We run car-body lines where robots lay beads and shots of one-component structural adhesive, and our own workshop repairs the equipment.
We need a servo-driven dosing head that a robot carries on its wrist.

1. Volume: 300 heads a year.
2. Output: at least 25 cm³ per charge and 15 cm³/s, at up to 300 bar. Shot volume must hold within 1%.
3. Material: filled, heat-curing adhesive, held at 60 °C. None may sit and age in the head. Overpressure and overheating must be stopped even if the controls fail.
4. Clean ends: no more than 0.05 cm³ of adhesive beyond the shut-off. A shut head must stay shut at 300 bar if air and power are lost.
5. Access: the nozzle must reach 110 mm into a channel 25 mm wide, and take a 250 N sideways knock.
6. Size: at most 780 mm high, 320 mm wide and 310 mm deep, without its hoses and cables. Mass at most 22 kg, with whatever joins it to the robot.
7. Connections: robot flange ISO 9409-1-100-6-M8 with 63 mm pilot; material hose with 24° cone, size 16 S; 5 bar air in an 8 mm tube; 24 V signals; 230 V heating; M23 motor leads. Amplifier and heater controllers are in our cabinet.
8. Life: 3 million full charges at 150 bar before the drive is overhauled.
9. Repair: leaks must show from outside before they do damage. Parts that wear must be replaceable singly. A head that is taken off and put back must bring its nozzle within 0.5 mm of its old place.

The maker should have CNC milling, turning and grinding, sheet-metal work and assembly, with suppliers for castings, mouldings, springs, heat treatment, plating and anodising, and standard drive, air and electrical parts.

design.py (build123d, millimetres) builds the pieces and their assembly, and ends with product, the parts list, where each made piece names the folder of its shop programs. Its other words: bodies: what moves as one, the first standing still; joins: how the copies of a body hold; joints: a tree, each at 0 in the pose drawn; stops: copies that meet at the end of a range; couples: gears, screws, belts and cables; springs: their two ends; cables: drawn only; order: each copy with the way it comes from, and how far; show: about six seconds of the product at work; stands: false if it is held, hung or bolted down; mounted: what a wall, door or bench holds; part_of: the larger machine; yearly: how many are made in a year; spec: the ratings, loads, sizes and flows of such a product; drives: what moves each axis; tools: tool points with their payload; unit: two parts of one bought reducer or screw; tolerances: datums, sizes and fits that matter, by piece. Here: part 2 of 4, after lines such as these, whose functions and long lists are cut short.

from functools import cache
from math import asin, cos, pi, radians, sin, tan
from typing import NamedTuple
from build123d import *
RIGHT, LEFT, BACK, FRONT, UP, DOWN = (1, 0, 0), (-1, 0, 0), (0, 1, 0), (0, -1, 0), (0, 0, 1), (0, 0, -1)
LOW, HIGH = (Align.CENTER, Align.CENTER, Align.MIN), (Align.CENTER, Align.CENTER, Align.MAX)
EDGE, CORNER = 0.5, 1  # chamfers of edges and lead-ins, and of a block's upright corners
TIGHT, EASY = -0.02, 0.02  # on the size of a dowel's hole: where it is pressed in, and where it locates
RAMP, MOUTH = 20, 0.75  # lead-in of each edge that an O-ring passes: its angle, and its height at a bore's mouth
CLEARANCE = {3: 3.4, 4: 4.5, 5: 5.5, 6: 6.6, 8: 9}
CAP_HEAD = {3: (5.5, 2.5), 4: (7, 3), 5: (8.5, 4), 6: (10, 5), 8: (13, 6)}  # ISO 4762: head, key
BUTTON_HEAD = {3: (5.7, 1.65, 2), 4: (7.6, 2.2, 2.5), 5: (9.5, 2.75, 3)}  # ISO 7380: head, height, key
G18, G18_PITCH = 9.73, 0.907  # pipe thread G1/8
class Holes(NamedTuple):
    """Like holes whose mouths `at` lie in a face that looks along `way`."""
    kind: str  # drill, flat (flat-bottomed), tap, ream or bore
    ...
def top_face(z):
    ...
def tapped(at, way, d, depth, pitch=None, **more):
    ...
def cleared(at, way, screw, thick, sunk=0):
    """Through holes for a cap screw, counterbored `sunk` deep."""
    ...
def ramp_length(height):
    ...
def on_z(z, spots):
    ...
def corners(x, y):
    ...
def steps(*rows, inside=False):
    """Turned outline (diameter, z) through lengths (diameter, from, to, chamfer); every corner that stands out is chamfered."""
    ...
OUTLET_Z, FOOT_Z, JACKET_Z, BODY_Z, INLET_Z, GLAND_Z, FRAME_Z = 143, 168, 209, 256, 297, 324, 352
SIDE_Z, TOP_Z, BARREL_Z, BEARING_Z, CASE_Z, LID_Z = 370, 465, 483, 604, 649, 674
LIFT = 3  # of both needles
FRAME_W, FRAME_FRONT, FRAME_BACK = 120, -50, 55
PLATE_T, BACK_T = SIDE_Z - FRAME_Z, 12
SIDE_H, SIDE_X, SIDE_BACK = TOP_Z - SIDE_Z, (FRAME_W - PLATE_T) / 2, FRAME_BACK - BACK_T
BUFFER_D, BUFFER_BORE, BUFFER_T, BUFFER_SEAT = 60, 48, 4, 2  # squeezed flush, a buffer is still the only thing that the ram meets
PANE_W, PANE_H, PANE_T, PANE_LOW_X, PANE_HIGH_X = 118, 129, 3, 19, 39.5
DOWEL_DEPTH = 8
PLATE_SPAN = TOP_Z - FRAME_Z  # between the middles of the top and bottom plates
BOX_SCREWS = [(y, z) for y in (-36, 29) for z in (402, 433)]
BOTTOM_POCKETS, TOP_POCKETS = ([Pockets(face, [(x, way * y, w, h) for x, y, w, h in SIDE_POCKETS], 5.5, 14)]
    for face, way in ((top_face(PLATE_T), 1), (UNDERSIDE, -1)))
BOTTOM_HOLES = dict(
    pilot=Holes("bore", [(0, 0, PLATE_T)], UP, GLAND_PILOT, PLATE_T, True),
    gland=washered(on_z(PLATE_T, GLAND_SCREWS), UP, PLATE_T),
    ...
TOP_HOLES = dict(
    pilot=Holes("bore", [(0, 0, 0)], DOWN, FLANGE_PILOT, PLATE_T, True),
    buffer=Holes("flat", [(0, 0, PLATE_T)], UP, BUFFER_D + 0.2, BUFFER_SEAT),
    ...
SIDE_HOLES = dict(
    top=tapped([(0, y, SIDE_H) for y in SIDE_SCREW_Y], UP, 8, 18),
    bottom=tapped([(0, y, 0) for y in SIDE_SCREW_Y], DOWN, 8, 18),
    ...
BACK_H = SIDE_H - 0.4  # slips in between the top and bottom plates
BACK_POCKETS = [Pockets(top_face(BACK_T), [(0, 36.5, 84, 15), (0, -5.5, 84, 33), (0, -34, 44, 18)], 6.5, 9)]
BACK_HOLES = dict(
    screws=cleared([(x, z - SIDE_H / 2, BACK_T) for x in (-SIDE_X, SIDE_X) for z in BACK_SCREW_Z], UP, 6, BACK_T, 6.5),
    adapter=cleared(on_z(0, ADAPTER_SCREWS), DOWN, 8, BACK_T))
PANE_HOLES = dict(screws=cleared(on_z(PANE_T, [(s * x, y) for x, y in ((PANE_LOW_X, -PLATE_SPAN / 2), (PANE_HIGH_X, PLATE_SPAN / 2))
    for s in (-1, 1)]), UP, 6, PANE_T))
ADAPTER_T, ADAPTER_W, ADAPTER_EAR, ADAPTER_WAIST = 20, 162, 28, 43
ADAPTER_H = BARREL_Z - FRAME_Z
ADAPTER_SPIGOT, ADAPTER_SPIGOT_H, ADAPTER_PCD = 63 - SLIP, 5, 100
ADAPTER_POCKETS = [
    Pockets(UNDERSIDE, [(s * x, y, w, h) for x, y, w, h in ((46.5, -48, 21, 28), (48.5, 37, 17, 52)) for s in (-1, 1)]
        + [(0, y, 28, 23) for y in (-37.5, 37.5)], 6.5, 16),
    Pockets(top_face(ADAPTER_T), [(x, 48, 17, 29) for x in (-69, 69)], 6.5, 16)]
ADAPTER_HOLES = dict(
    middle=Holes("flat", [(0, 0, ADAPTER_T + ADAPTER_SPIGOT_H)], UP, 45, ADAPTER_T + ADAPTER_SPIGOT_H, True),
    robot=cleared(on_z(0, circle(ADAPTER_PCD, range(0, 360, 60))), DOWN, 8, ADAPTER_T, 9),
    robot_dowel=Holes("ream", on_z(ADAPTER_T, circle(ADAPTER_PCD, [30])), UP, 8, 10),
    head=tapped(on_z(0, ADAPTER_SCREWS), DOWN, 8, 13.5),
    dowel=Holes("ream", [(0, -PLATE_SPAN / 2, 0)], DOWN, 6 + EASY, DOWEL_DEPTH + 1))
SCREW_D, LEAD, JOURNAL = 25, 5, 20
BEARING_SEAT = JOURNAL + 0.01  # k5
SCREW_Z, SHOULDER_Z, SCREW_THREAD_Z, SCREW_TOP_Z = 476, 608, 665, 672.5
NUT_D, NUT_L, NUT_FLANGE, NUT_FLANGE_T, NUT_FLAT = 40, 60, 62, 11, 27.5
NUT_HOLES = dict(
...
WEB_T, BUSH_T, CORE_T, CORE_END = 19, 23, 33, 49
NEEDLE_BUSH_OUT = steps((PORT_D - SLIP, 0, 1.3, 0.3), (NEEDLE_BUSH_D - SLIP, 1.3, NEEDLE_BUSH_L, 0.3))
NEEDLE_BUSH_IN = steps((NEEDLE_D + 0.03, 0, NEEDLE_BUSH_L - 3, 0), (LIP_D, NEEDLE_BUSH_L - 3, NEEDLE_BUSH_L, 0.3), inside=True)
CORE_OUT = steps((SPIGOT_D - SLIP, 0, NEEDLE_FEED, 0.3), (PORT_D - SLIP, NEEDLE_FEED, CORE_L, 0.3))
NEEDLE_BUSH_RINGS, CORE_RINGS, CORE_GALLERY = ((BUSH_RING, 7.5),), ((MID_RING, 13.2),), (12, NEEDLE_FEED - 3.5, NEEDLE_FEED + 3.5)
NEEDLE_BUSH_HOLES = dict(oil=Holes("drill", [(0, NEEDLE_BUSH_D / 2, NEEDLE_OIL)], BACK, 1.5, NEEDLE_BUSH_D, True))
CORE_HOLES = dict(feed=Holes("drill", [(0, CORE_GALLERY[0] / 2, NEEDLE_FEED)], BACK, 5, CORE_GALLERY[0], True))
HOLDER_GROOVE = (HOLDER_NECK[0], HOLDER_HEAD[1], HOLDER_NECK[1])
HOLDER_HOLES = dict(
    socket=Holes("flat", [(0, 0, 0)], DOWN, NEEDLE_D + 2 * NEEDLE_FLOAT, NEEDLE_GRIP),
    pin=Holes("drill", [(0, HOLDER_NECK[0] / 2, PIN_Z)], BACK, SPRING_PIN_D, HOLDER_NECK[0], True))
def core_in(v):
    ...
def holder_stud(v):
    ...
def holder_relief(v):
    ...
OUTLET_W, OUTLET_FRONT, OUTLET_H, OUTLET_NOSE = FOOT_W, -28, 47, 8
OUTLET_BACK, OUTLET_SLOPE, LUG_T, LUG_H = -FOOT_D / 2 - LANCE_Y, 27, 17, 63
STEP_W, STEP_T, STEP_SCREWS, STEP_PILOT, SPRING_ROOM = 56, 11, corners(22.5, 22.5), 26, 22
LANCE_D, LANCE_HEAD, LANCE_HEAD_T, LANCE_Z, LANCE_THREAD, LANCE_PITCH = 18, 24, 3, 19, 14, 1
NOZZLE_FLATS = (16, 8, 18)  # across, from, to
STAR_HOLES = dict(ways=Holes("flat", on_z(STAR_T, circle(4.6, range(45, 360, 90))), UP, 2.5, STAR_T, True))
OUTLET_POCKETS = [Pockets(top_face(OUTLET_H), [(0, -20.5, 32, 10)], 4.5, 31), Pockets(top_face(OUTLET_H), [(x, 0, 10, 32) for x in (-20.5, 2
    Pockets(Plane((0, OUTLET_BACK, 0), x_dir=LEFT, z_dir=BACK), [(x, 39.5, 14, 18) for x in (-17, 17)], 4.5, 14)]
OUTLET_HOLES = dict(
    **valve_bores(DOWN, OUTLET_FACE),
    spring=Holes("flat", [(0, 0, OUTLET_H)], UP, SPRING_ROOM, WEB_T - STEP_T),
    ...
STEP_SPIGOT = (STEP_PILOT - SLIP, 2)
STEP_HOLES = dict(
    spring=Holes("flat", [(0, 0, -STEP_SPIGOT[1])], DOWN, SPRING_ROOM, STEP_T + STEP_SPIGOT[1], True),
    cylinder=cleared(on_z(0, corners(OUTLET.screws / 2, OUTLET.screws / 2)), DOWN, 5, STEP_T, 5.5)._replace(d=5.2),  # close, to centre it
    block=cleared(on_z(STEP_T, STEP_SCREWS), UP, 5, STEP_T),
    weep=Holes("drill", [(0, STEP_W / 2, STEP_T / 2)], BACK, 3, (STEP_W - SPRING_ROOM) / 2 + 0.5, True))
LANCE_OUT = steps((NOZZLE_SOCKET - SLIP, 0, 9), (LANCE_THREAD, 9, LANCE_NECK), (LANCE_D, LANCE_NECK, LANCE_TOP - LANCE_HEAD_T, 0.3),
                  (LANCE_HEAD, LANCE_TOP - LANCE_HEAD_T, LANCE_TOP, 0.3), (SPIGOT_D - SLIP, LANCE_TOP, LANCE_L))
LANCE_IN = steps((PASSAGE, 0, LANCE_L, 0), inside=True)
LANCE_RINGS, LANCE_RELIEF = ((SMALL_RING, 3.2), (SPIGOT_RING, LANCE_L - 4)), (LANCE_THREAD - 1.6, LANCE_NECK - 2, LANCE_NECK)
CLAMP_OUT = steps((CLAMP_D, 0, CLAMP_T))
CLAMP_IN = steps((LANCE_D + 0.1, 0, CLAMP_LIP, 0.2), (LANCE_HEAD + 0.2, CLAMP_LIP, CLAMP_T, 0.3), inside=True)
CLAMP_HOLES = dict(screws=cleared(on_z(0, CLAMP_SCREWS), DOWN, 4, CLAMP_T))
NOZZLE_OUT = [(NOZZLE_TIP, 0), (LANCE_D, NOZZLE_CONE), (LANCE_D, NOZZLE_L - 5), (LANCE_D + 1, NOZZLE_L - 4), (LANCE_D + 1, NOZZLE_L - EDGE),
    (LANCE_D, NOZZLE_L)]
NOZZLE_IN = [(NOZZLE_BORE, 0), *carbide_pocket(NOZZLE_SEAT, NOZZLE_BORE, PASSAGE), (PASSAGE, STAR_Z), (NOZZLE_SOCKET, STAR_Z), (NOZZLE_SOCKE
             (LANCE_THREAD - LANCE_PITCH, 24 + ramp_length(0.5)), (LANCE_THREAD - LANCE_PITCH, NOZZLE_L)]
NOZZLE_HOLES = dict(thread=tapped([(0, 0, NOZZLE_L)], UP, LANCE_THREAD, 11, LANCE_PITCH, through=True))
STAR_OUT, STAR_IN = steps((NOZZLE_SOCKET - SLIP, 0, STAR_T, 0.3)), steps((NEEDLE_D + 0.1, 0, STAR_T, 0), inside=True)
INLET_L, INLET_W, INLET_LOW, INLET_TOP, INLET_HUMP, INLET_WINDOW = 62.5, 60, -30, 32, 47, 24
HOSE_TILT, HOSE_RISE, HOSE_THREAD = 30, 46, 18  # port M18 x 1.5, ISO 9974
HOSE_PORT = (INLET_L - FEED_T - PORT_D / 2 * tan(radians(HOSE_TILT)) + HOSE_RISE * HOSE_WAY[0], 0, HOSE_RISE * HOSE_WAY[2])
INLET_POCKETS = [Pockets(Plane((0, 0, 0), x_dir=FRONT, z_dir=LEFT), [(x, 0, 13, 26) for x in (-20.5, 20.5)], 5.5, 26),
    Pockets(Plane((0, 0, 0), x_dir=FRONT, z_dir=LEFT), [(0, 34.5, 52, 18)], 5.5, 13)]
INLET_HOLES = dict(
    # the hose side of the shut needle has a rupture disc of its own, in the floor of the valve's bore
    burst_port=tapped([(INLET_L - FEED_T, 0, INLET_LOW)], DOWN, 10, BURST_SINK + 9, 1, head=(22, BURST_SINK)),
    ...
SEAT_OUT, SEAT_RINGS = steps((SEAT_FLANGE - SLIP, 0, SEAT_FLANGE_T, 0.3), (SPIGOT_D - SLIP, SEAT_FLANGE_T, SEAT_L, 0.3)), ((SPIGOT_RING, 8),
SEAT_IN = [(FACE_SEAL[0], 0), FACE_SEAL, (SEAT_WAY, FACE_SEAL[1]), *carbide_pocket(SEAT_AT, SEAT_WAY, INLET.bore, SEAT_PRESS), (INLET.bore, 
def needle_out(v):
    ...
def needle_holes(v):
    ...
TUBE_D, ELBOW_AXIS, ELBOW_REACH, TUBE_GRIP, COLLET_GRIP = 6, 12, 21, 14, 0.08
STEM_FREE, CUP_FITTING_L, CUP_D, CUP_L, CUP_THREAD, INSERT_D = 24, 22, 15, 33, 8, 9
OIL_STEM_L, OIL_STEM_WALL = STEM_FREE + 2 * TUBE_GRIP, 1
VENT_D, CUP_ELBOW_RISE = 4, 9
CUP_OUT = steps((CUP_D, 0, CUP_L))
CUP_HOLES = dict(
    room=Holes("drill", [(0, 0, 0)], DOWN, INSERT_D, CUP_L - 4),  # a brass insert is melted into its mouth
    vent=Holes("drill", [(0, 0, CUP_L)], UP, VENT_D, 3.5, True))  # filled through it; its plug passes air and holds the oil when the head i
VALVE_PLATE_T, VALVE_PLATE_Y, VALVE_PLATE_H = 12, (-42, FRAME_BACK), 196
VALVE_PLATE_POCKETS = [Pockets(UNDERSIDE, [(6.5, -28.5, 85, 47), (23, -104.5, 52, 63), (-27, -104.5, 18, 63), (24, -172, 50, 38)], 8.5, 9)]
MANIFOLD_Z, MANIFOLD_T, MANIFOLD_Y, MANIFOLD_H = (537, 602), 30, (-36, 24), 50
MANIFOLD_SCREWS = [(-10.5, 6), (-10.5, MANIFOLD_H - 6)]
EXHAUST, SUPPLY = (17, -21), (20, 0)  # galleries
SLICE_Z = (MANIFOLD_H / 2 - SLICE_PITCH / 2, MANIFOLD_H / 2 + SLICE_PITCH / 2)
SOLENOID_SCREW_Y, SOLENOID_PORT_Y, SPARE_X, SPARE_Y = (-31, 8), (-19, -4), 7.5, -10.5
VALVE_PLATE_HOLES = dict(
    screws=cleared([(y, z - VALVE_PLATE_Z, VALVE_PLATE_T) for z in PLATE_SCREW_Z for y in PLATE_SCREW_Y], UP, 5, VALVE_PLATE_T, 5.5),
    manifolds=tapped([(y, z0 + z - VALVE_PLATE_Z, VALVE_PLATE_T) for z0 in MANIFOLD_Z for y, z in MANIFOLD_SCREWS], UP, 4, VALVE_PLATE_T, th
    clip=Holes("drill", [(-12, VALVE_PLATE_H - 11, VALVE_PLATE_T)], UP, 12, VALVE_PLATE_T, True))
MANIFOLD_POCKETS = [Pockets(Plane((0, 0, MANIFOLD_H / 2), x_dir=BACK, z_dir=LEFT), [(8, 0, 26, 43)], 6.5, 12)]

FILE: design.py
MANIFOLD_HOLES = dict(
    top=tapped(on_z(MANIFOLD_H, (EXHAUST, SUPPLY)), UP, G18, 9, G18_PITCH),
    bottom=tapped(on_z(0, (EXHAUST, SUPPLY)), DOWN, G18, 9, G18_PITCH),
    galleries=Holes("drill", on_z(MANIFOLD_H, (EXHAUST, SUPPLY)), UP, 6, MANIFOLD_H - 8, True),
    spare_ports=tapped([(SPARE_X, MANIFOLD_Y[0], z) for z in SLICE_Z], FRONT, 8, 9.5, 1),
    spares=Holes("drill", [(SPARE_X, MANIFOLD_Y[0], z) for z in SLICE_Z], FRONT, 3, SPARE_Y - MANIFOLD_Y[0]),
    spare_ways=Holes("drill", [(MANIFOLD_T, SPARE_Y, z) for z in SLICE_Z], RIGHT, 3, MANIFOLD_T - SPARE_X),
    exhaust_ways=Holes("drill", [(MANIFOLD_T, EXHAUST[1], z) for z in SLICE_Z], RIGHT, 3, MANIFOLD_T - EXHAUST[0]),
    supply_ways=Holes("drill", [(MANIFOLD_T, SUPPLY[1], z) for z in SLICE_Z], RIGHT, 3, MANIFOLD_T - SUPPLY[0]),
    valves=tapped([(MANIFOLD_T, y, z) for y in SOLENOID_SCREW_Y for z in SLICE_Z], RIGHT, 3, 7.5),
    screws=cleared([(MANIFOLD_T, y, z) for y, z in MANIFOLD_SCREWS], RIGHT, 4, MANIFOLD_T, 4.5))

# ---- Junction box, drawn lying on its floor with its length along x
BOX_L, BOX_W, BOX_H, BOX_FLOOR, BOX_LID_T, BOX_Y, BOX_Z = 151, 92, 20, 3, 5, -2, 412.5
BOX_BAND, BOX_WAIST = 4, 0.6  # raised bands at both ends
BOX_ROOM, BOX_LID_SCREWS = (139, 81, 12), corners(71, 41)
MAINS_X, MAINS_Y, PARTITION, ROOM_R, LEDGE_X = -28, 13, 3, 6.5, -40  # a wall up to the lid shuts the 230 V off from the rest
CORD_D, CORD_OUT, CORD_GROOVE = 2, 2.45, (2.5, 1.4)  # sponge cord under the lid; its groove's width and depth
BOARD_L, BOARD_W, BOARD_T, BOARD_X, BOARD_Z, POST_D = 92, 36, 1.6, 22.5, 10, 8
BOARD_SCREWS = [(x, y) for x in (-34, 34) for y in (-14, 4)]
EARTH_POSTS = [(-34, -30 + 11 * k) for k in range(4)]  # of outlet heater, lid, supply and body heater, on one brass bar
EARTH_BAR_W, EARTH_BAR_T, LID_EARTH, TERMINAL_T, TOOTHED_WASHER = 9, 1.5, (-57, -33), 0.8, (4.3, 8, 0.5)
CABLE_Z, CABLE_GLAND_H = 10, 19
BIG_CONNECTOR_X, BIG_CONNECTOR_CUT, BIG_CONNECTOR_SCREWS = 27.5, (62, 35), corners(41.5, 16)  # heavy-duty connector, size 10 B
SMALL_CONNECTOR_X, SMALL_CONNECTOR_CUT, SMALL_CONNECTOR_SCREWS = -48.5, 22, [(-15, 0), (15, 0)]  # size 3 A
BOX_POSTS = [(BOARD_X + x, y) for x, y in BOARD_SCREWS]
BOX_HOLES = dict(
    frame=cleared([(z - BOX_Z, y - BOX_Y, BOX_FLOOR) for y, z in BOX_SCREWS], UP, 5, BOX_FLOOR),
    board=tapped(on_z(BOARD_Z, BOX_POSTS), UP, 3, 6.5),
    earth=tapped(on_z(BOARD_Z, EARTH_POSTS), UP, 4, 6.3),
    lid=tapped(on_z(BOX_H, BOX_LID_SCREWS), UP, 3, 9),
    low_glands=tapped([(-BOX_L / 2, y, CABLE_Z) for y in (-28, 2, 28)], LEFT, 12, 8.5, 1.5, through=True),
    top_gland=tapped([(BOX_L / 2, 28, CABLE_Z)], RIGHT, 12, 8.5, 1.5, through=True),
    rear_glands=tapped([(x, BOX_W / 2 - BOX_WAIST, CABLE_Z) for x in (-57, -38, -19)], BACK, 12, 7.5, 1.5, through=True))
BOX_LID_HOLES = dict(
    screws=cleared(on_z(BOX_LID_T, BOX_LID_SCREWS), UP, 3, BOX_LID_T),
    big=tapped([(BIG_CONNECTOR_X + x, y, BOX_LID_T) for x, y in BIG_CONNECTOR_SCREWS], UP, 4, BOX_LID_T, through=True),
    small=tapped([(SMALL_CONNECTOR_X + x, y, BOX_LID_T) for x, y in SMALL_CONNECTOR_SCREWS], UP, 3, BOX_LID_T, through=True),
    earth=tapped([(*LID_EARTH, 0)], DOWN, 4, BOX_LID_T, through=True),
    insert=Holes("flat", [(SMALL_CONNECTOR_X, 0, BOX_LID_T)], UP, SMALL_CONNECTOR_CUT, BOX_LID_T, True))
HEATER_PINS = corners(5, 5) + [(0, 0)]  # a live and a neutral for each heater, and the earth
BOARD_PLUGS = {"J1": (8, -10),  # middles of its sockets
    **{name: (x, 13) for name, x in dict(J4=-40, J5=-31, J6=-23, J7=-14, J8=-4, J9=5, J10=13, J2=22, J3=32).items()}}
LEVER_T, BIG_PIVOT, SMALL_PIVOT = 1.2, (15, 23), (-3, 25)
BIG_LEVER = [(46.5, 10), (46.5, 18), (41, 27), (26, 45), (19, 38), (25, 33), (22, 29), (11, 29), (7, 24), (10, 17), (36, 14), (42, 10)]
SMALL_LEVER = [(-3, 43), (-16, 36), (-20, 33), (-31, 33), (-34, 27), (-29, 24), (-32, 20), (-27, 16), (-17, 14), (-9, 21),
    (4, 20), (5, 25), (-8, 31), (-1, 39)]


# ---- Features that many pieces share
def rectangle(width, front, back):
    """Outline of a block that is symmetric about x = 0."""
    with BuildSketch() as outline:
        with Locations((0, (front + back) / 2)):
            Rectangle(width, back - front)
        chamfer(outline.vertices(), CORNER)
    return outline.sketch


def block(outline, height):
    """Extrudes the outline and chamfers both of its rims."""
    solid = extrude(outline, amount=height, dir=UP, mode=Mode.PRIVATE)
    ends = solid.faces().sort_by(Axis.Z)
    add(solid.chamfer(EDGE, None, ends[0].edges() + ends[-1].edges()))


def turned(outside, inside=None):
    """Revolves the section between two outlines of (diameter, z)."""
    inside = inside or [(0, outside[0][1]), (0, outside[-1][1])]
    closed = outside + inside[::-1] + ([(0, outside[0][1])] if inside[0][0] == 0 and inside[0][1] != outside[0][1] else [])
    with BuildSketch(Plane.XZ) as section:
        with BuildLine():
            Polyline(*dict.fromkeys((d / 2, z) for d, z in closed), close=True)
        make_face()
    revolve(section.sketch, axis=Axis.Z)


def grooves(*cuts, rings=()):
    for root, z0, z1 in (*cuts, *(ring_groove(*r) for r in rings)):
        with BuildSketch(Plane.XY.offset(z0)) as groove:
            Circle(root / 2 + 10)
            Circle(root / 2, mode=Mode.SUBTRACT)
        extrude(groove.sketch, amount=z1 - z0, mode=Mode.SUBTRACT)


def ramp(d, height):
    """Lead-in of a bore whose mouth is the current location."""
    Cone(d / 2, d / 2 + height, ramp_length(height), align=HIGH, mode=Mode.SUBTRACT)


def drill(holes):
    for h in holes.values():
        with Locations(*[Plane(at, z_dir=h.way) for at in h.at]):
            with Locations((0, 0, -h.depth)):
                Cylinder(h.d / 2, h.depth + h.d / 2, align=LOW, mode=Mode.SUBTRACT)
            if h.head:
                Cylinder(h.head[0] / 2, h.head[1], align=HIGH, mode=Mode.SUBTRACT)
            if h.ramp:
                ramp(h.d, h.ramp)
            elif h.kind == "bore":  # lead-in
                Cone(h.d / 2, h.d / 2 + EDGE, EDGE, align=HIGH, mode=Mode.SUBTRACT)
            if not h.through and h.kind in ("drill", "tap", "ream"):
                d, depth = (h.d, h.depth) if h.kind == "drill" else h.core
                Cylinder(d / 2, depth, align=HIGH, mode=Mode.SUBTRACT)
                with Locations((0, 0, -depth)):
                    Cone(0, d / 2, d / 2 / tan(radians(h.point / 2)), align=HIGH, mode=Mode.SUBTRACT)


def hollow(pockets):
    for p in pockets:
        extrude(p.face * p.sketch, amount=p.depth, dir=-p.face.z_dir, mode=Mode.SUBTRACT)


def spigot(d, z0, z1):
    """Round pilot that stands on z0, with a lead-in at z1."""
    c = EDGE if z1 > z0 else -EDGE
    turned([(d, z0), (d, z1 - c), (d - 2 * EDGE, z1)])


def hexagon(af, z0, z1, mode=Mode.ADD):
    with BuildSketch(Plane.XY.offset(z0)) as section:
        RegularPolygon(af / 2, 6, major_radius=False)
    extrude(section.sketch, amount=z1 - z0, mode=mode)


def rod(d, z0, z1, mode=Mode.ADD):
    with Locations((0, 0, z0)):
        Cylinder(d / 2, z1 - z0, align=LOW, mode=mode)


def keyway(key, shaft, z0):
    width, length, depth, z = key
    with BuildSketch(Plane.YZ.offset(shaft / 2 - depth)) as slot:
        with Locations((0, z - z0)):
            SlotOverall(length, width, rotation=90)
    extrude(slot.sketch, amount=width, mode=Mode.SUBTRACT)


# ---- Frame
def frame_outline():
    return rectangle(FRAME_W, FRAME_FRONT, FRAME_BACK)


def make_bottom_plate():
    with BuildPart() as plate:
        block(frame_outline(), PLATE_T)
        hollow(BOTTOM_POCKETS)
        drill(BOTTOM_HOLES)
    return plate.part


def make_top_plate():
    with BuildPart() as plate:
        block(frame_outline(), PLATE_T)
        hollow(TOP_POCKETS)
        drill(TOP_HOLES)
    return plate.part


def side_outline():
    return rectangle(PLATE_T, FRAME_FRONT, SIDE_BACK)


def make_side_plate():
    with BuildPart() as plate:
        block(side_outline(), SIDE_H)
        drill(SIDE_HOLES)
    return plate.part


def back_outline():
    return rectangle(FRAME_W, -BACK_H / 2, BACK_H / 2)


def make_back_plate():
    with BuildPart() as plate:
        block(back_outline(), BACK_T)
        hollow(BACK_POCKETS)
        drill(BACK_HOLES)
    return plate.part


def pane_outline():
    with BuildSketch() as outline:
        RectangleRounded(PANE_W, PANE_H, 2)
    return outline.sketch


def make_pane():
    with BuildPart() as pane:
        extrude(pane_outline(), amount=PANE_T)
        drill(PANE_HOLES)
    return pane.part


def adapter_outline():
    top = ADAPTER_H / 2
    half = [(FRAME_W / 2, -top), (FRAME_W / 2, ADAPTER_WAIST - top), (ADAPTER_W / 2, top - ADAPTER_EAR), (ADAPTER_W / 2, top)]
    with BuildSketch() as outline:
        Polygon(*half, *[(-x, y) for x, y in half[::-1]], align=None)
        levels = outline.vertices().group_by(Axis.Y)
        fillet(levels[1] + levels[2], 20)
        ends = outline.vertices().group_by(Axis.Y)
        chamfer(ends[0] + ends[-1], CORNER)
    return outline.sketch


def dowel_slot():
    """For the upper dowel, since the two stand in different plates."""
    with BuildSketch() as slot:
        with Locations((0, PLATE_SPAN / 2)):
            SlotCenterToCenter(2, 6 + EASY, rotation=90)
    return slot.sketch


def make_adapter_plate():
    with BuildPart() as plate:
        block(adapter_outline(), ADAPTER_T)
        spigot(ADAPTER_SPIGOT, ADAPTER_T, ADAPTER_T + ADAPTER_SPIGOT_H)
        hollow(ADAPTER_POCKETS)
        drill(ADAPTER_HOLES)
        extrude(dowel_slot(), amount=DOWEL_DEPTH + 1, mode=Mode.SUBTRACT)
    return plate.part


# ---- Screw drive
def barrel_outline():
    return rectangle(BARREL_W, -BARREL_D / 2, BARREL_D / 2)


def slot_face(way):
    """Outer face of the barrel at the middle of a slider's slot; x runs along the slot."""
    return Plane((0, way[1] * BARREL_D / 2, SLOT_Z), x_dir=UP, z_dir=way)


def oblong(length, width):
    with BuildSketch() as slot:
        SlotOverall(length, width)
    return slot.sketch


def slider_slot():
    return oblong(SLOT_L, SLIDER_W + 0.06)


def make_barrel():
    with BuildPart() as barrel:
        block(barrel_outline(), BARREL_H)
        hollow(BARREL_POCKETS)
        drill(BARREL_HOLES)
        for way in (FRONT, BACK):
            extrude(slot_face(way) * slider_slot(), amount=-SLOT_DEPTH, mode=Mode.SUBTRACT)
    return barrel.part


def make_bearing_block():
    with BuildPart() as housing:
        block(barrel_outline(), BEARING_H)
        hollow(BEARING_POCKETS)
        drill(BEARING_HOLES)
    return housing.part


def case_outline():
    with BuildSketch() as outline:
        with Locations((0, BARREL_D / 2)):
            Rectangle(BARREL_W, (BARREL_D + MOTOR_W) / 2 - MOTOR_Y, align=(Align.CENTER, Align.MAX))
        chamfer(outline.vertices().group_by(Axis.Y)[0], MOTOR_CORNER)
        chamfer(outline.vertices().group_by(Axis.Y)[-1], CORNER)
    return outline.sketch


def case_room():
    large, small = CASE_ROOM
    lean = asin((large - small) / -MOTOR_Y)
    flank = [(large * cos(lean), -large * sin(lean)), (small * cos(lean), MOTOR_Y - small * sin(lean))]
    with BuildSketch() as room:
        Circle(large)
        with Locations((0, MOTOR_Y)):
            Circle(small)
        Polygon(*flank[::-1], *[(-x, y) for x, y in flank], align=None)
        RectangleRounded(CASE_BAY[0], CASE_BAY[1], 6.5, align=(Align.CENTER, Align.MIN))
        with Locations((0, MOTOR_Y + MOTOR_SCREWS[0][1])):  # over the gearbox's rear screws
            SlotOverall(2 * large, 13)
    return room.sketch


def case_slots():
    with BuildSketch() as slots:
        with Locations(*CASE_SCREWS):
            SlotCenterToCenter(2 * CASE_SLIDE, CLEARANCE[5], rotation=90)
    return slots.sketch


def make_belt_case():
    with BuildPart() as case:
        block(case_outline(), CASE_H)
        extrude(Plane.XY.offset(CASE_FLOOR) * case_room(), amount=CASE_H, dir=UP, mode=Mode.SUBTRACT)
        extrude(case_slots(), amount=CASE_FLOOR, mode=Mode.SUBTRACT)
        drill(CASE_HOLES)
    return case.part


def make_belt_lid():
    with BuildPart() as lid:
        extrude(case_outline(), amount=LID_T)
        with Locations(*[(s * MOTOR_W / 2, MOTOR_Y - MOTOR_W / 2) for s in (-1, 1)]):  # notched like the motor's flutes
            Hole(MOTOR_W / 2 - MOTOR_NOTCH)
        with Locations(*LID_SCREWS):
            Hole(CLEARANCE[3] / 2)
    return lid.part


def make_slot_cover():
    with BuildPart() as cover:
        with BuildSketch():
            RectangleRounded(COVER_W, COVER_L, 3)
            with Locations(*COVER_SCREWS):
                Circle(CLEARANCE[3] / 2, mode=Mode.SUBTRACT)
        extrude(amount=COVER_T)
    return cover.part


def slider_outline():
    return oblong(SLIDER_L - 0.1, SLIDER_W - 0.03)


def make_slider():
    with BuildPart() as slider:
        block(slider_outline(), SLIDER_T)
        drill(SLIDER_HOLES)
    return slider.part


def slider_seat(way):
    return Plane((0, way[1] * SLIDER_Y, SLIDER_Z - RAM_Z), x_dir=UP, z_dir=way)


def make_ram():
    with BuildPart() as ram:
        turned(RAM_OUT, RAM_IN)
        grooves(RAM_RELIEF)
        for way in (FRONT, BACK):
            extrude(slider_seat(way) * oblong(SLIDER_L, SLIDER_W), amount=NUT_FLANGE / 2 - SLIDER_Y + 1, mode=Mode.SUBTRACT)
        drill(RAM_HOLES)
    return ram.part


def make_guide_flange():
    with BuildPart() as flange:
        turned(FLANGE_OUT, FLANGE_IN)
        drill(FLANGE_HOLES)
    return flange.part


def make_thrust_collar():
    with BuildPart() as collar:
        turned(COLLAR_OUT, COLLAR_IN)
    return collar.part


def make_bearing_cap():
    with BuildPart() as cap:
        turned(CAP_OUT, CAP_IN)
    return cap.part


def make_buffer():
    with BuildPart() as buffer:
        with BuildSketch():
            Circle(BUFFER_D / 2)
            Circle(BUFFER_BORE / 2, mode=Mode.SUBTRACT)
        extrude(amount=BUFFER_T)
    return buffer.part


def hexagon_ends(af, length):
    """Outline that turns the corners off both ends of a hexagon bar."""
    return steps((af * 1.2, 0, length, af * 0.1 + 0.2))


def make_coupling_nut():
    with BuildPart() as nut:
        turned(hexagon_ends(COUPLING_AF, COUPLING_L))
        hexagon(COUPLING_AF, 0, COUPLING_L, Mode.INTERSECT)
        drill(COUPLING_HOLES)
    return nut.part


def make_thrust_head():
    with BuildPart() as head:
        turned(hexagon_ends(HEAD_AF, HEAD_L))
        hexagon(HEAD_AF, 0, HEAD_L, Mode.INTERSECT)
        drill(HEAD_HOLES)
    return head.part


def make_plunger():
    with BuildPart() as plunger:
        turned(PLUNGER_OUT)
        grooves(PLUNGER_RELIEF)
    return plunger.part


# ---- Metering chamber
def body_outline():
    return rectangle(BODY_W, FRAME_FRONT, FRAME_BACK)


def make_gland():
    (low_d, low_l), (top_d, _) = GLAND_SPIGOTS
    with BuildPart() as gland:
        block(body_outline(), GLAND_H)
        spigot(low_d, 0, -low_l)
        spigot(top_d, GLAND_H, GLAND_TOP)
        hollow(GLAND_POCKETS)
        drill(GLAND_HOLES)
    return gland.part


def make_body():
    with BuildPart() as body:
        block(body_outline(), BODY_H)
        hollow(BODY_POCKETS)
        drill(BODY_HOLES)
        with Locations((0, 0, BODY_H)):
            ramp(GUIDE_D, MOUTH)
    return body.part


def jacket_outline():
    return rectangle(FLARE_W, -JACKET_W / 2, JACKET_W / 2)


def jacket_waist():
    """Front view (x, z) of what is cut from both sides, down to the blends."""
    with BuildSketch() as waist:
        with Locations(*[(s * (JACKET_W / 2 + FLARE_R + 1), FLARE_Z - FLARE_R) for s in (-1, 1)]):
            RectangleRounded(2 * FLARE_R + 2, JACKET_H + FLARE_R + 2, FLARE_R, align=(Align.CENTER, Align.MIN))
    return waist.sketch


def make_jacket():
    with BuildPart() as jacket:
        block(jacket_outline(), JACKET_H)
        extrude(Plane.XZ * jacket_waist(), amount=JACKET_W / 2, both=True, mode=Mode.SUBTRACT)
        drill(JACKET_HOLES)
    return jacket.part


def foot_outline():
    return rectangle(FOOT_W, -FOOT_D / 2, FOOT_D / 2)


def make_foot():
    with BuildPart() as foot:
        block(foot_outline(), FOOT_H)
        drill(FOOT_HOLES)
    return foot.part


def make_sleeve():
    with BuildPart() as sleeve:
        turned(SLEEVE_OUT, SLEEVE_IN)
        grooves(SLEEVE_GALLERY, rings=SLEEVE_RINGS)
        drill(SLEEVE_HOLES)
    return sleeve.part


def make_guide_bush():
    with BuildPart() as bush:
        turned(GUIDE_OUT, GUIDE_IN)
        grooves(GUIDE_GALLERY, rings=GUIDE_RINGS)
        rod(*GUIDE_GROOVE, Mode.SUBTRACT)
        drill(GUIDE_HOLES)
    return bush.part


# ---- Needle valves
def outlet_side():
    """Side view (y, z) of the outlet block, before the step in front of its lug is cut."""
    with BuildSketch() as side:
        Polygon((OUTLET_FRONT, OUTLET_NOSE), (OUTLET_FRONT + OUTLET_NOSE, 0), (OUTLET_BACK - OUTLET_SLOPE, 0), (OUTLET_BACK, OUTLET_SLOPE),
                (OUTLET_BACK, LUG_H), (OUTLET_FRONT, LUG_H), align=None)
    return side.sketch

def make_outlet_block():
    with BuildPart() as valve:
        extrude(Plane.YZ * outlet_side(), amount=OUTLET_W / 2, both=True)
        with Locations((0, OUTLET_BACK - LUG_T, OUTLET_H)):
            Box(OUTLET_W, 2 * OUTLET_BACK, LUG_H, align=(Align.CENTER, Align.MAX, Align.MIN), mode=Mode.SUBTRACT)
        hollow(OUTLET_POCKETS)
        drill(OUTLET_HOLES)
    return valve.part


def step_outline():
    return rectangle(STEP_W, -STEP_W / 2, STEP_W / 2)


def make_cylinder_plate():
    with BuildPart() as plate:
        block(step_outline(), STEP_T)
        spigot(STEP_SPIGOT[0], 0, -STEP_SPIGOT[1])
        drill(STEP_HOLES)
    return plate.part


def inlet_side():
    """Front view (x, z) of the inlet block; the hose port lies in its slanted face."""
    slant = [(HOSE_PORT[0] + (HOSE_PORT[2] - z) / tan(radians(HOSE_TILT)), z) for z in (INLET_TOP, INLET_HUMP)]
    with BuildSketch() as side:
        Polygon((0, INLET_LOW), (INLET_L, INLET_LOW), (INLET_L, INLET_TOP), *slant, (0, INLET_HUMP), align=None)
        fillet(side.vertices().sort_by_distance((*slant[0], 0))[0], 10.5)
    return side.sketch


def make_inlet_block():
    with BuildPart() as valve:
        extrude(Plane.XZ * inlet_side(), amount=INLET_W / 2, both=True)
        with Locations((INLET_L, 0, 0)):  # window round the spring, where a leak shows
            Box(2 * WEB_T, INLET_W, INLET_WINDOW, mode=Mode.SUBTRACT)
        hollow(INLET_POCKETS)
        drill(INLET_HOLES)
    return valve.part


def needle_bush():
    with BuildPart() as bush:
        turned(NEEDLE_BUSH_OUT, NEEDLE_BUSH_IN)
        grooves(rings=NEEDLE_BUSH_RINGS)
        drill(NEEDLE_BUSH_HOLES)
    return bush.part


def core(v):
    with BuildPart() as body:
        turned(CORE_OUT, core_in(v))
        grooves(CORE_GALLERY, rings=CORE_RINGS)
        drill(CORE_HOLES)
    return body.part


def holder(v):
    with BuildPart() as body:
        hexagon(HOLDER_AF, 0, v.holder)
        turned(holder_stud(v))
        grooves((HOLDER_HEAD[0], 0, HOLDER_HEAD[1]), HOLDER_GROOVE, holder_relief(v))
        drill(HOLDER_HOLES)
    return body.part


def spring(v):
    wire, d, *_ = v.spring
    with BuildPart() as coil:
        rod(d, 0, SPRING_L)
        Hole(d / 2 - wire)
    return coil.part


def needle(v):
    with BuildPart() as body:
        turned(needle_out(v))
        drill(needle_holes(v))
    return body.part


def make_outlet_bush():
    return needle_bush()


def make_inlet_bush():
    return needle_bush()


def make_outlet_core():
    return core(OUTLET)


def make_inlet_core():
    return core(INLET)


def make_outlet_holder():
    return holder(OUTLET)


def make_inlet_holder():
    return holder(INLET)


def make_outlet_needle():
    return needle(OUTLET)


def make_inlet_needle():
    return needle(INLET)


def make_closing_spring():
    return spring(OUTLET)


def make_inlet_spring():
    return spring(INLET)


def keeper_slot():
    with BuildSketch() as slot:
        with Locations((KEEPER_D / 2, 0)):
            SlotCenterToCenter(KEEPER_D, HOLDER_NECK[0] + KEEPER_PLAY)
    return slot.sketch


def keeper_recess():
    """The spring presses it over the holder's head, so that the keeper neither slips out nor turns."""
    with BuildSketch() as recess:
        RegularPolygon((HOLDER_AF + KEEPER_PLAY) / 2, 6, major_radius=False)
        fillet(recess.vertices(), 2)
    return recess.sketch


def make_spring_keeper():
    with BuildPart() as keeper:
        turned(KEEPER_OUT)
        extrude(keeper_slot(), amount=KEEPER_T, mode=Mode.SUBTRACT)
        extrude(keeper_recess(), amount=HOLDER_HEAD[1], mode=Mode.SUBTRACT)
    return keeper.part


def make_inlet_seat():
    with BuildPart() as seat:
        turned(SEAT_OUT, SEAT_IN)
        grooves(rings=SEAT_RINGS)
    return seat.part


def make_lance():
    with BuildPart() as lance:
        turned(LANCE_OUT, LANCE_IN)
        grooves(LANCE_RELIEF, rings=LANCE_RINGS)
    return lance.part


def make_lance_collar():
    with BuildPart() as collar:
        turned(CLAMP_OUT, CLAMP_IN)
        drill(CLAMP_HOLES)
    return collar.part


def make_nozzle():
    across, z0, z1 = NOZZLE_FLATS
    with BuildPart() as nozzle:
        turned(NOZZLE_OUT, NOZZLE_IN)
        drill(NOZZLE_HOLES)
        with Locations(*[(x, 0, z0) for x in (-across, across)]):  # spanner flats
            Box(across, LANCE_D, z1 - z0, align=LOW, mode=Mode.SUBTRACT)
    return nozzle.part


def make_needle_guide():
    with BuildPart() as guide:
        turned(STAR_OUT, STAR_IN)
        drill(STAR_HOLES)
    return guide.part


def make_oil_cup():
    with BuildPart() as cup:
        turned(CUP_OUT)
        drill(CUP_HOLES)
    return cup.part


def make_oil_stem():
    with BuildPart() as stem:
        rod(TUBE_D, 0, OIL_STEM_L)
        Hole(TUBE_D / 2 - OIL_STEM_WALL)
    return stem.part


# ---- Air valves and junction box
def valve_plate_outline():
    with BuildSketch() as outline:
        with Locations((VALVE_PLATE_Y[0], 0)):
            Rectangle(VALVE_PLATE_Y[1] - VALVE_PLATE_Y[0], VALVE_PLATE_H, align=Align.MIN)
        chamfer(outline.vertices(), CORNER)
    return outline.sketch


def make_valve_plate():
    with BuildPart() as plate:
        block(valve_plate_outline(), VALVE_PLATE_T)
        hollow(VALVE_PLATE_POCKETS)
        drill(VALVE_PLATE_HOLES)
    return plate.part


def manifold_outline():
    return rectangle(MANIFOLD_T, *MANIFOLD_Y).moved(Pos(MANIFOLD_T / 2, 0))


def make_manifold():
    with BuildPart() as manifold:
        block(manifold_outline(), MANIFOLD_H)
        hollow(MANIFOLD_POCKETS)
        drill(MANIFOLD_HOLES)
    return manifold.part


def box_outline():
    radius = 8.5
    with BuildSketch() as outline:
        Rectangle(BOX_L, BOX_W)
        with Locations(*[(0, s * (BOX_W / 2 - BOX_WAIST + radius)) for s in (-1, 1)]):
            SlotCenterToCenter(BOX_L - 2 * BOX_BAND - 6, 2 * radius, mode=Mode.SUBTRACT)
    return outline.sketch


def rounded_room(*corner_radii):
    """An outline through corners (x, y, radius)."""
    with BuildSketch() as room:
        Polygon(*[corner[:2] for corner in corner_radii], align=None)
        for x, y, radius in corner_radii:
            fillet(room.vertices().sort_by_distance((x, y, 0))[0], radius)
    return room.sketch


def mains_room(end=MAINS_X):
    x, y, r = BOX_ROOM[0] / 2, BOX_ROOM[1] / 2, BOX_ROOM[2]
    return rounded_room((-x, -y, r), (end, -y, ROOM_R), (end, MAINS_Y, ROOM_R), (-x, MAINS_Y, ROOM_R))


def signal_room():
    x, y, r = BOX_ROOM[0] / 2, BOX_ROOM[1] / 2, BOX_ROOM[2]
    wall_x, wall_y = MAINS_X + PARTITION, MAINS_Y + PARTITION
    return rounded_room((wall_x, -y, ROOM_R), (x, -y, r), (x, y, r), (-x, y, r), (-x, wall_y, ROOM_R), (wall_x, wall_y, ROOM_R + PARTITION))


def cord_line(out=0):
    """The area inside the middle of the lid's cord, or inside a line `out` further out."""
    length, width, radius = BOX_ROOM
    with BuildSketch() as line:
        RectangleRounded(length + 2 * (CORD_OUT + out), width + 2 * (CORD_OUT + out), radius + CORD_OUT + out)
    return line.sketch


def make_junction_box():
    width, depth = CORD_GROOVE
    with BuildPart() as box:
        extrude(box_outline(), amount=BOX_H)
        for room, floor in ((signal_room(), BOX_FLOOR), (mains_room(), BOARD_Z), (mains_room(LEDGE_X), BOX_FLOOR)):
            extrude(top_face(floor) * room, amount=BOX_H, dir=UP, mode=Mode.SUBTRACT)
        extrude(top_face(BOX_H) * (cord_line(width / 2) - cord_line(-width / 2)), amount=depth, dir=DOWN, mode=Mode.SUBTRACT)
        with Locations(*BOX_POSTS):
            rod(POST_D, BOX_FLOOR, BOARD_Z)
        drill(BOX_HOLES)
    return box.part


def make_earth_bar():
    with BuildPart() as bar:
        with BuildSketch():
            SlotCenterPoint((Vector(EARTH_POSTS[0]) + Vector(EARTH_POSTS[-1])) / 2, EARTH_POSTS[-1], EARTH_BAR_W)
            with Locations(*EARTH_POSTS):
                Circle(CLEARANCE[4] / 2, mode=Mode.SUBTRACT)
        extrude(amount=EARTH_BAR_T)
    return bar.part


def connector_cutout():
    with BuildSketch() as cutout:
        with Locations((BIG_CONNECTOR_X, 0)):
            RectangleRounded(*BIG_CONNECTOR_CUT, 4.5)
    return cutout.sketch


def make_box_lid():
    with BuildPart() as lid:
        extrude(box_outline(), amount=BOX_LID_T)
        extrude(connector_cutout(), amount=BOX_LID_T, mode=Mode.SUBTRACT)
        drill(BOX_LID_HOLES)
    return lid.part


def make_board():
    with BuildPart() as board:
        with BuildSketch():
            Rectangle(BOARD_L, BOARD_W)
            with Locations(*BOARD_SCREWS):
                Circle(1.6, mode=Mode.SUBTRACT)
        extrude(amount=BOARD_T)
    return board.part


# ---- Bought: fasteners and seals
@cache
def make_cap_screw(d, length):
    head, key = CAP_HEAD[d]
    c = min(0.12 * d, 0.6)
    with BuildPart() as screw:
        turned([(d - 2 * c, -length), (d, c - length), (d, 0), (head, 0), (head, 0.9 * d), (0.9 * head, d)])
        hexagon(key, 0.45 * d, d, Mode.SUBTRACT)
    return screw.part


@cache
def make_button_screw(d, length):
    head, high, key = BUTTON_HEAD[d]
    with BuildPart() as screw:
        turned([(0.76 * d, -length), (d, 0.12 * d - length), (d, 0), (head, 0), (head, 0.15 * high), (0.91 * head, 0.4 * high),
            (0.7 * head, 0.8 * high), (0.42 * head, high)])
        hexagon(key, 0.3 * high, high, Mode.SUBTRACT)
    return screw.part


@cache
def make_headless(d, length, key):
    """A set screw or a screw plug, below z = 0."""
    with BuildPart() as plug:
        turned([(d - 1, -length), (d, 0.5 - length), (d, 0)])
        hexagon(key, -0.45 * length, 0, Mode.SUBTRACT)
    return plug.part


@cache
def make_dowel(d, length):
    with BuildPart() as dowel:
        turned(steps((d, 0, length, d / 10)))
    return dowel.part


def make_spring_pin_pin():
    with BuildPart() as pin:
        with Locations((0, 0, -SPRING_PIN_L / 2)):
            Cylinder(SPRING_PIN_D / 2, SPRING_PIN_L)
            chamfer(pin.edges().filter_by(GeomType.CIRCLE), SPRING_PIN_CHAMFER, 0.5 * SPRING_PIN_WALL)
            Cylinder(SPRING_PIN_D / 2 - SPRING_PIN_WALL, SPRING_PIN_L, mode=Mode.SUBTRACT)
        with Locations((0, -SPRING_PIN_D / 2, -SPRING_PIN_L / 2)):
            Box(SPRING_PIN_SLOT, SPRING_PIN_D, SPRING_PIN_L, mode=Mode.SUBTRACT)
    return pin.part


@cache
def make_ring(bore, d, height):
    """A washer, a bush or a bearing's ring."""
    with BuildPart() as ring:
        rod(d, 0, height)
        Hole(bore / 2)
    return ring.part


@cache
def make_o_ring(bore, cord):
    with BuildPart() as ring:
        Torus((bore + cord) / 2, cord / 2)
    return ring.part


@cache
def make_lip_seal(bore, d, height):
    """Its heel lies on z = 0, and its lips open to -z."""
    w = d - bore
    with BuildPart() as seal:
        turned([(bore + 0.7 * w, -height), (d, -height), (d, 0)],
               [(bore + 0.7 * w, -height), (bore + 0.6 * w, -0.4 * height), (bore + 0.4 * w, -0.4 * height), (bore + 0.3 * w, -height),
                   (bore - 0.06, -height), (bore + 0.3, 0)])
    return seal.part


def make_lid_cord():
    path = cord_line().wire()
    with BuildPart() as cord:
        with BuildSketch(Plane(path @ 0, z_dir=path % 0)) as section:
            Circle(CORD_D / 2)
        sweep(section.sketch, path)
    return cord.part


def make_valve_seat():
    with BuildPart() as seat:
        turned([(CARBIDE_D - 0.4, 0), (CARBIDE_D, 0.3), (CARBIDE_D, CARBIDE_T)],
               [(SEAT_BORE, 0), (SEAT_BORE, CARBIDE_T - (SEAT_MOUTH - SEAT_BORE) / 2), (SEAT_MOUTH, CARBIDE_T)])
    return seat.part


def make_burst_plug():
    """The disc closes the tip of its nose, and its bore leads out through the hexagon."""
    tip = FOOT_Z - FEED_Z + PASSAGE / 2
    with BuildPart() as plug:
        turned(steps((PASSAGE - 0.4, tip, -7.5, 0.3), (10, -7.5, 0), (14, 0, 1.5, 0)))
        hexagon(14, 1.5, 6)
        rod(4, tip + 0.5, 6, Mode.SUBTRACT)
    return plug.part


def make_grease_nipple():
    with BuildPart() as nipple:
        hexagon(7, 0, 3)
        turned(steps((6, -4.5, 0)))
        with Locations((0, 0, 3)):
            Cone(1, 2.75, 1.5, align=HIGH, mode=Mode.SUBTRACT)
    return nipple.part


def make_key(key):
    with BuildPart() as body:
        extrude(oblong(key[1], key[0]), amount=key[0])
    return body.part


# ---- Bought: screw, bearings and belt
def make_ball_screw():
    shoulder, thread, top = (z - SCREW_Z for z in (SHOULDER_Z, SCREW_THREAD_Z, SCREW_TOP_Z))
    with BuildPart() as screw:
        turned(steps((SCREW_D, 0, shoulder, 0.3), (BEARING_SEAT, shoulder, WEB_Z - SCREW_Z, 0), (JOURNAL, WEB_Z - SCREW_Z, top)))
        keyway(SCREW_KEY, JOURNAL, SCREW_Z)
        with Locations((TAB_DEPTH - JOURNAL / 2, 0, thread - 1)):  # slot for the tab washer's tongue
            Box(2 * TAB_DEPTH, LOCKNUT_SLOT, top, align=(Align.MAX, Align.CENTER, Align.MIN), mode=Mode.SUBTRACT)
    return screw.part


def make_ball_nut():
    with BuildPart() as nut:
        rod(NUT_FLANGE, 0, NUT_FLANGE_T)
        with Locations((0, NUT_FLAT, 0)):  # flat for the grease nipple
            Box(NUT_FLANGE, NUT_FLANGE, NUT_FLANGE_T, align=(Align.CENTER, Align.MIN, Align.MIN), mode=Mode.SUBTRACT)
        drill(NUT_HOLES)
        spigot(NUT_D, 0, NUT_FLANGE_T - NUT_L)
        Hole(SCREW_D / 2 + 0.2)
    return nut.part


def make_lock_nut():
    with BuildPart() as nut:
        turned(steps((LOCKNUT_D, 0, LOCKNUT_T)), steps((JOURNAL, 0, LOCKNUT_T, 0), inside=True))
        with PolarLocations(LOCKNUT_D / 2, 4):
            Box(LOCKNUT_SLOT, LOCKNUT_SLOT, LOCKNUT_T, align=LOW, mode=Mode.SUBTRACT)
    return nut.part


def make_tab_washer():
    """Its tongue lies in the screw's slot, and one of its tabs is bent up into the lock nut."""
    tab, root = LOCKNUT_SLOT - 0.1, (LOCKNUT_D - LOCKNUT_SLOT) / 2 + 0.1
    with BuildPart() as washer:
        with BuildSketch():
            Circle(13)
            with PolarLocations(0, 10, start_angle=360 / 11, angular_range=3600 / 11):
                Rectangle(TAB_WASHER_D / 2, tab, align=(Align.MIN, Align.CENTER))
            Rectangle(root + TAB_WASHER_T, tab, align=(Align.MIN, Align.CENTER))
            Circle(JOURNAL / 2 + 0.05, mode=Mode.SUBTRACT)
            with Locations((TAB_DEPTH - JOURNAL / 2 - 0.1, 0)):
                Rectangle(2 * TAB_DEPTH, tab, align=(Align.MAX, Align.CENTER))
        extrude(amount=TAB_WASHER_T)
        with Locations((root, 0, 0)):
            Box(TAB_WASHER_T, tab, TAB_WASHER_D / 2 - root, align=(Align.MIN, Align.CENTER, Align.MIN))
    return washer.part


def pitch_radius(teeth):
    return teeth * BELT_PITCH / (2 * pi)


def on_belt(s, h):
    """The point s along the belt and h outside its pitch line; the large pulley is at the origin, the small one on +x."""
    large, small, apart = pitch_radius(LARGE_TEETH), pitch_radius(SMALL_TEETH), -MOTOR_Y
    lean = asin((large - small) / apart)
    run, wrap = apart * cos(lean), small * (pi - 2 * lean)
    if s < run:
        return (large + h) * sin(lean) + s * cos(lean), (large + h) * cos(lean) - s * sin(lean)
    if s < run + wrap:
        turn = pi / 2 - lean - (s - run) / small
        return apart + (small + h) * cos(turn), (small + h) * sin(turn)
    if s < 2 * run + wrap:
        x, y = on_belt(2 * run + wrap - s - 1e-9, h)
        return x, -y
    turn = lean - pi / 2 - (s - 2 * run - wrap) / large
    return (large + h) * cos(turn), (large + h) * sin(turn)


BELT_LEAN = asin((pitch_radius(LARGE_TEETH) - pitch_radius(SMALL_TEETH)) / -MOTOR_Y)
BELT_RUN = -MOTOR_Y * cos(BELT_LEAN)
BELT_PHASE = BELT_RUN + pitch_radius(SMALL_TEETH) * (pi / 2 - BELT_LEAN)  # the small pulley's far side lies between two teeth


def make_belt():
    flank = [(u, -BELT_LAND - depth) for u, depth in BELT_TOOTH]
    tooth = [(-u, h) for u, h in flank[::-1]] + flank
    teeth = [on_belt((BELT_PHASE + (k + 0.5) * BELT_PITCH + u) % (BELT_TEETH * BELT_PITCH), h) for k in range(BELT_TEETH) for u, h in tooth]
    (x0, y0), (x1, y1) = on_belt(0, BELT_BACK), on_belt(BELT_RUN, BELT_BACK)
    with BuildPart() as belt:
        with BuildSketch():
            with BuildLine():
                Line((x0, y0), (x1, y1))
                ThreePointArc((x1, y1), on_belt(BELT_PHASE, BELT_BACK), (x1, -y1))
                Line((x1, -y1), (x0, -y0))
                ThreePointArc((x0, -y0), (-pitch_radius(LARGE_TEETH) - BELT_BACK, 0), (x0, y0))
            make_face()
            Polygon(*teeth[::-1], align=None, mode=Mode.SUBTRACT)
        extrude(amount=BELT_W / 2, both=True)
    return belt.part


def toothed(teeth, z):
    """Toothed rim of a pulley, whose middle lies at z."""
    radius = pitch_radius(teeth) - BELT_LAND
    with BuildSketch(Plane.XY.offset(z)) as rim:
        Circle(radius)
        with PolarLocations(radius, teeth):
            Polygon((0.1, -1.95), (0.1, 1.95), (-1.25, 1.35), (-1.25, -1.35), align=None, mode=Mode.SUBTRACT)
    extrude(rim.sketch, amount=BELT_W / 2 + 0.5, both=True)


def keyed_bore(d, key):
    Hole(d / 2)
    Box(d / 2 + key[0] - key[2] + 0.3, key[0], 60, align=(Align.MIN, Align.CENTER, Align.CENTER), mode=Mode.SUBTRACT)


def make_large_pulley():
    with BuildPart() as pulley:
        toothed(LARGE_TEETH, BELT_Z - CASE_Z)
        rod(ABUTMENT, WEB_Z - CASE_Z, BELT_Z - CASE_Z)  # hub, which bears on the inner rings
        rod(45, SCREW_THREAD_Z - CASE_Z, CASE_H, Mode.SUBTRACT)  # room for the lock nut
        keyed_bore(JOURNAL, SCREW_KEY)
    return pulley.part


def make_small_pulley():
    middle = BELT_Z - PULLEY_Z
    with BuildPart() as pulley:
        toothed(SMALL_TEETH, middle)
        rod(ABUTMENT, 0, middle)
        for z in (middle - BELT_W / 2 - 1.5, middle + BELT_W / 2 + 0.5):
            rod(PULLEY_FLANGE, z, z + 1)
        rod(END_WASHER[1] + 2, GEAR_SHAFT_TOP - PULLEY_Z, CASE_H, Mode.SUBTRACT)  # room for the end screw
        keyed_bore(GEAR_SHAFT_D, GEAR_KEY)
    return pulley.part


# ---- Bought: geared servo motor, with its flange on z = 0 and its plugs towards -y
def motor_section():
    with BuildSketch() as section:
        Rectangle(MOTOR_W, MOTOR_W)
        with Locations(*corners(MOTOR_NOTCH + 10, MOTOR_NOTCH + 10)):  # fluted from end to end, for a long driver
            RectangleRounded(20, 20, 4.4, mode=Mode.SUBTRACT)
    return section.sketch


def make_gear_case():
    with BuildPart() as case:
        with BuildSketch():
            Rectangle(MOTOR_W, MOTOR_W)
            chamfer(vertices(), MOTOR_CORNER)
            with Locations(*MOTOR_SCREWS):
                Circle(CLEARANCE[5] / 2, mode=Mode.SUBTRACT)
        extrude(amount=-MOTOR_FLANGE_T)
        with Locations((0, 0, -GEAR_L)):
            block(motor_section(), GEAR_L - MOTOR_FLANGE_T + 1)
        spigot(MOTOR_PILOT - 0.02, 0, 3)
        rod(54, -GEAR_L, -22, Mode.SUBTRACT)
        Hole(GEAR_JOURNAL / 2 + 0.03)
    return case.part


def make_gear_shaft():
    shoulder, top = PULLEY_Z - CASE_Z, GEAR_SHAFT_TOP - CASE_Z
    with BuildPart() as shaft:
        turned(steps((52, -44, -22.1), (GEAR_JOURNAL, -22.1, shoulder, 0.3), (GEAR_SHAFT_D, shoulder, top - 0.2, 0.3)))  # planet carrier and shaft
        rod(11, -44, -30, Mode.SUBTRACT)
        rod(5, top - 12, top, Mode.SUBTRACT)
        keyway(GEAR_KEY, GEAR_SHAFT_D, CASE_Z)
    return shaft.part


def make_motor_case():
    with BuildPart() as case:
        for z0, z1 in ((-MOTOR_L, -GEAR_L), (-MOTOR_L - MOTOR_CAP + 3, -MOTOR_L), (-MOTOR_L - MOTOR_CAP, -MOTOR_L - MOTOR_CAP + 3)):
            with Locations((0, 0, z0)):  # stator housing, encoder cap and its cover
                block(motor_section(), z1 - z0)
        with Locations((0, 0, -MOTOR_L - MOTOR_CAP)):
            rod(40, 0, 1, Mode.SUBTRACT)  # sunk panel, with a boss in its middle
            rod(12, 0, 1)
            with Locations(*COVER_HEADS):  # the cover's screws
                rod(7.5, 0, 2.5, Mode.SUBTRACT)
                rod(5.5, 0.3, 2.5)
                rod(2.5, 0, 1.8, Mode.SUBTRACT)
        rod(60, -MOTOR_L, -GEAR_L - 8, Mode.SUBTRACT)
        rod(14.06, -GEAR_L - 8, 0, Mode.SUBTRACT)
    return case.part


def make_motor_rotor():
    with BuildPart() as rotor:
        turned(steps((8, -MOTOR_L + 3, -172), (14, -172, -134), (34, -134, -GEAR_L - 8.1), (14, -GEAR_L - 8.1, -45),
            (10, -45, -31)))  # its top is the sun wheel
    return rotor.part


def make_motor_socket():
    """Angled M23 socket; it stands on y = 0."""
    with BuildPart() as socket:
        with BuildSketch(Plane.XZ):
            RectangleRounded(17.5, 28, 3)
        extrude(amount=3)
        with BuildSketch(Plane.XZ.offset(3)):
            RectangleRounded(PLUG_D + 2, 28, 3)
        extrude(amount=3)
        with BuildSketch(Plane.XZ.offset(6)):
            Circle(PLUG_D / 2 - 1.5)
        extrude(amount=-SOCKET_OUT - 6)
        with Locations((0, SOCKET_OUT, 0)):
            add(socket_knee())
    return socket.part


def socket_knee():
    with BuildPart() as knee:
        turned([(PLUG_D - 12, -12), (PLUG_D, -5), (PLUG_D, SOCKET_UP), (23, SOCKET_UP), (23, SOCKET_UP + 10)])
        rod(18, SOCKET_UP - 8, SOCKET_UP + 10, Mode.SUBTRACT)
    return knee.part


def make_motor_plug(length, cable):
    """Cable plug M23: ribbed coupling nut, shell and gland nut."""
    with BuildPart() as plug:
        turned(steps((PLUG_D + 0.6, 0, 24), (PLUG_D - 3, 24, 25, 0), (PLUG_D - 0.5, 25, length - 13), (PLUG_D - 5, length - 13, length - 11, 0),
            (PLUG_D - 2, length - 11, length, 2)))
        with Locations((0, 0, 3)), PolarLocations(PLUG_D / 2 + 0.3, 16):
            Box(1, 1.5, 18, align=LOW, mode=Mode.SUBTRACT)
        with Locations((0, 0, 27)), PolarLocations(PLUG_D / 2 - 0.25, 16):
            Box(0.8, 1.2, length - 42, align=LOW, mode=Mode.SUBTRACT)
        with Locations((0, 0, length - 9)), PolarLocations(PLUG_D / 2, 6):  # spanner flats
            Box(4, PLUG_D / 2, 9, align=LOW, mode=Mode.SUBTRACT)
        rod(23, 0, 10, Mode.SUBTRACT)
        rod(cable + 0.2, length - 20, length, Mode.SUBTRACT)
    return plug.part


# ---- Bought: air parts
SWITCH_L, SWITCH_T, SWITCH_SCREW, SLOT_IN = 26, 4.6, 4, 5


def cylinder_room(v):
    return 0.28 * v.length, 0.72 * v.length


def make_cylinder_body(v):
    """Compact cylinder: the rod comes out of z = 0, downward; the ports face -y."""
    half, (z0, z1) = v.side / 2, cylinder_room(v)
    with BuildPart() as body:
        with BuildSketch():
            RectangleRounded(v.side, v.side, 3)
            with PolarLocations(half - SLOT_IN, 3, angular_range=270):  # T-grooves for switches
                Rectangle(SLOT_IN, 5, align=(Align.MIN, Align.CENTER), mode=Mode.SUBTRACT)
                Rectangle(2.5, 6.4, align=(Align.MIN, Align.CENTER), mode=Mode.SUBTRACT)
        extrude(amount=v.length)
        with BuildSketch(top_face(z0), top_face(z1)):  # seams of the end covers
            Rectangle(v.side + 2, v.side + 2)
            RectangleRounded(v.side - 0.6, v.side - 0.6, 2.7, mode=Mode.SUBTRACT)
        extrude(amount=0.2, both=True, mode=Mode.SUBTRACT)
        rod(v.piston, z0, z1, Mode.SUBTRACT)
        rod(v.rod + 0.06, 0, z0, Mode.SUBTRACT)
        rod(9, v.length - 2, v.length, Mode.SUBTRACT)
        with Locations(*corners(v.screws / 2, v.screws / 2)):
            Hole((5 if v is OUTLET else 5.1) / 2)
            rod(9, v.length - CYLINDER_SINK, v.length, Mode.SUBTRACT)
        for x, z in v.ports:
            with Locations(Plane((x, -half, z), z_dir=FRONT)):
                rod(v.port[0], -v.port[2], 0, Mode.SUBTRACT)
                rod(2, 0.33 * v.piston - half - 1, 0, Mode.SUBTRACT)
            with Locations((x, -0.33 * v.piston)):
                rod(2, *sorted((z, v.length / 2)), Mode.SUBTRACT)
    return body.part


def make_cylinder_rod(v):
    z0, z1 = cylinder_room(v)
    with BuildPart() as piston:
        turned(steps((v.rod, -v.rod_out, z0 + 5 - LIFT, 0.3), (v.piston - 0.06, z0 + 5 - LIFT, z1 - LIFT, 0.3)))
        rod(v.rod_thread, -v.rod_out, 12 - v.rod_out, Mode.SUBTRACT)
        with Locations(*[(s * v.rod / 2, 0, -v.rod_out) for s in (-1, 1)]):  # spanner flats
            Box(v.rod - v.rod_thread - 2, v.rod, v.shoulder - 1, align=LOW, mode=Mode.SUBTRACT)
    return piston.part


def make_cylinder_switch():
    with BuildPart() as switch:
        with BuildSketch():
            Rectangle(SWITCH_T, 5, align=(Align.MIN, Align.CENTER))
            Rectangle(2.5, 6.2, align=(Align.MIN, Align.CENTER))
        extrude(amount=SWITCH_L)
        with Locations(Plane((SWITCH_T, 0, SWITCH_SCREW), z_dir=RIGHT)):  # its set screw jams it in the groove
            Hole(1.5)
    return switch.part


@cache
def make_elbow(thread=5, tube=TUBE_D, axis=ELBOW_AXIS, reach=ELBOW_REACH):
    """Swivelling push-in elbow: it seats on z = 0, and the tube goes in from +x."""
    d = tube + 4
    with BuildPart() as elbow:
        hexagon(max(d - 1, thread + 3), 0, 4.5)
        turned(steps((thread, -0.6 * thread - 1, 0, 0.4), (d - 2, 0, 5.5, 0), (d, 5.5, axis + d / 2 + 0.4, 1.5)))
        with Locations(Plane((0, 0, axis), z_dir=RIGHT)):
            rod(d - 1.5, 0, reach)
            rod(d - 0.2, reach - 13, reach - 2.5)
            rod(d - 0.6, reach - 1.2, reach)
            rod(tube - COLLET_GRIP, reach - TUBE_GRIP, reach, Mode.SUBTRACT)
            rod(thread / 2, -1, reach, Mode.SUBTRACT)
        rod(thread / 2 + 0.2, -thread - 1, axis, Mode.SUBTRACT)
    return elbow.part


def make_cup_fitting():
    with BuildPart() as fitting:
        turned(steps((10.5, -CUP_FITTING_L, 2 - CUP_FITTING_L, 0.3), (12, 2 - CUP_FITTING_L, 0), (CUP_THREAD, 0, CUP_THREAD)))
        hexagon(13, -9, 0)
        rod(TUBE_D - COLLET_GRIP, -CUP_FITTING_L, TUBE_GRIP - CUP_FITTING_L, Mode.SUBTRACT)
        Hole(2)
    return fitting.part


def make_cup_elbow():
    """Lubrication elbow: it seats on z = 0, and a cup screws onto its stud along +x."""
    with BuildPart() as elbow:
        hexagon(11, 0, 4.5)
        turned(steps((8, -7, 0), (11, 0, ELBOW_AXIS + 6, 1)))
        with Locations(Plane((0, 0, ELBOW_AXIS), z_dir=RIGHT)):
            rod(10.5, 0, CUP_ELBOW_RISE)
            rod(CUP_THREAD, 0, CUP_ELBOW_RISE + CUP_THREAD)
            rod(4, -1, CUP_ELBOW_RISE + CUP_THREAD, Mode.SUBTRACT)
        rod(4.2, -7, ELBOW_AXIS + 2.5, Mode.SUBTRACT)
    return elbow.part


def make_cup_vent():
    with BuildPart() as vent:
        turned(steps((VENT_D + 0.1, -3, 0, 0.3), (7, 0, 1, 0.3)))
        rod(2, -3, 0.6, Mode.SUBTRACT)  # up to its membrane
    return vent.part
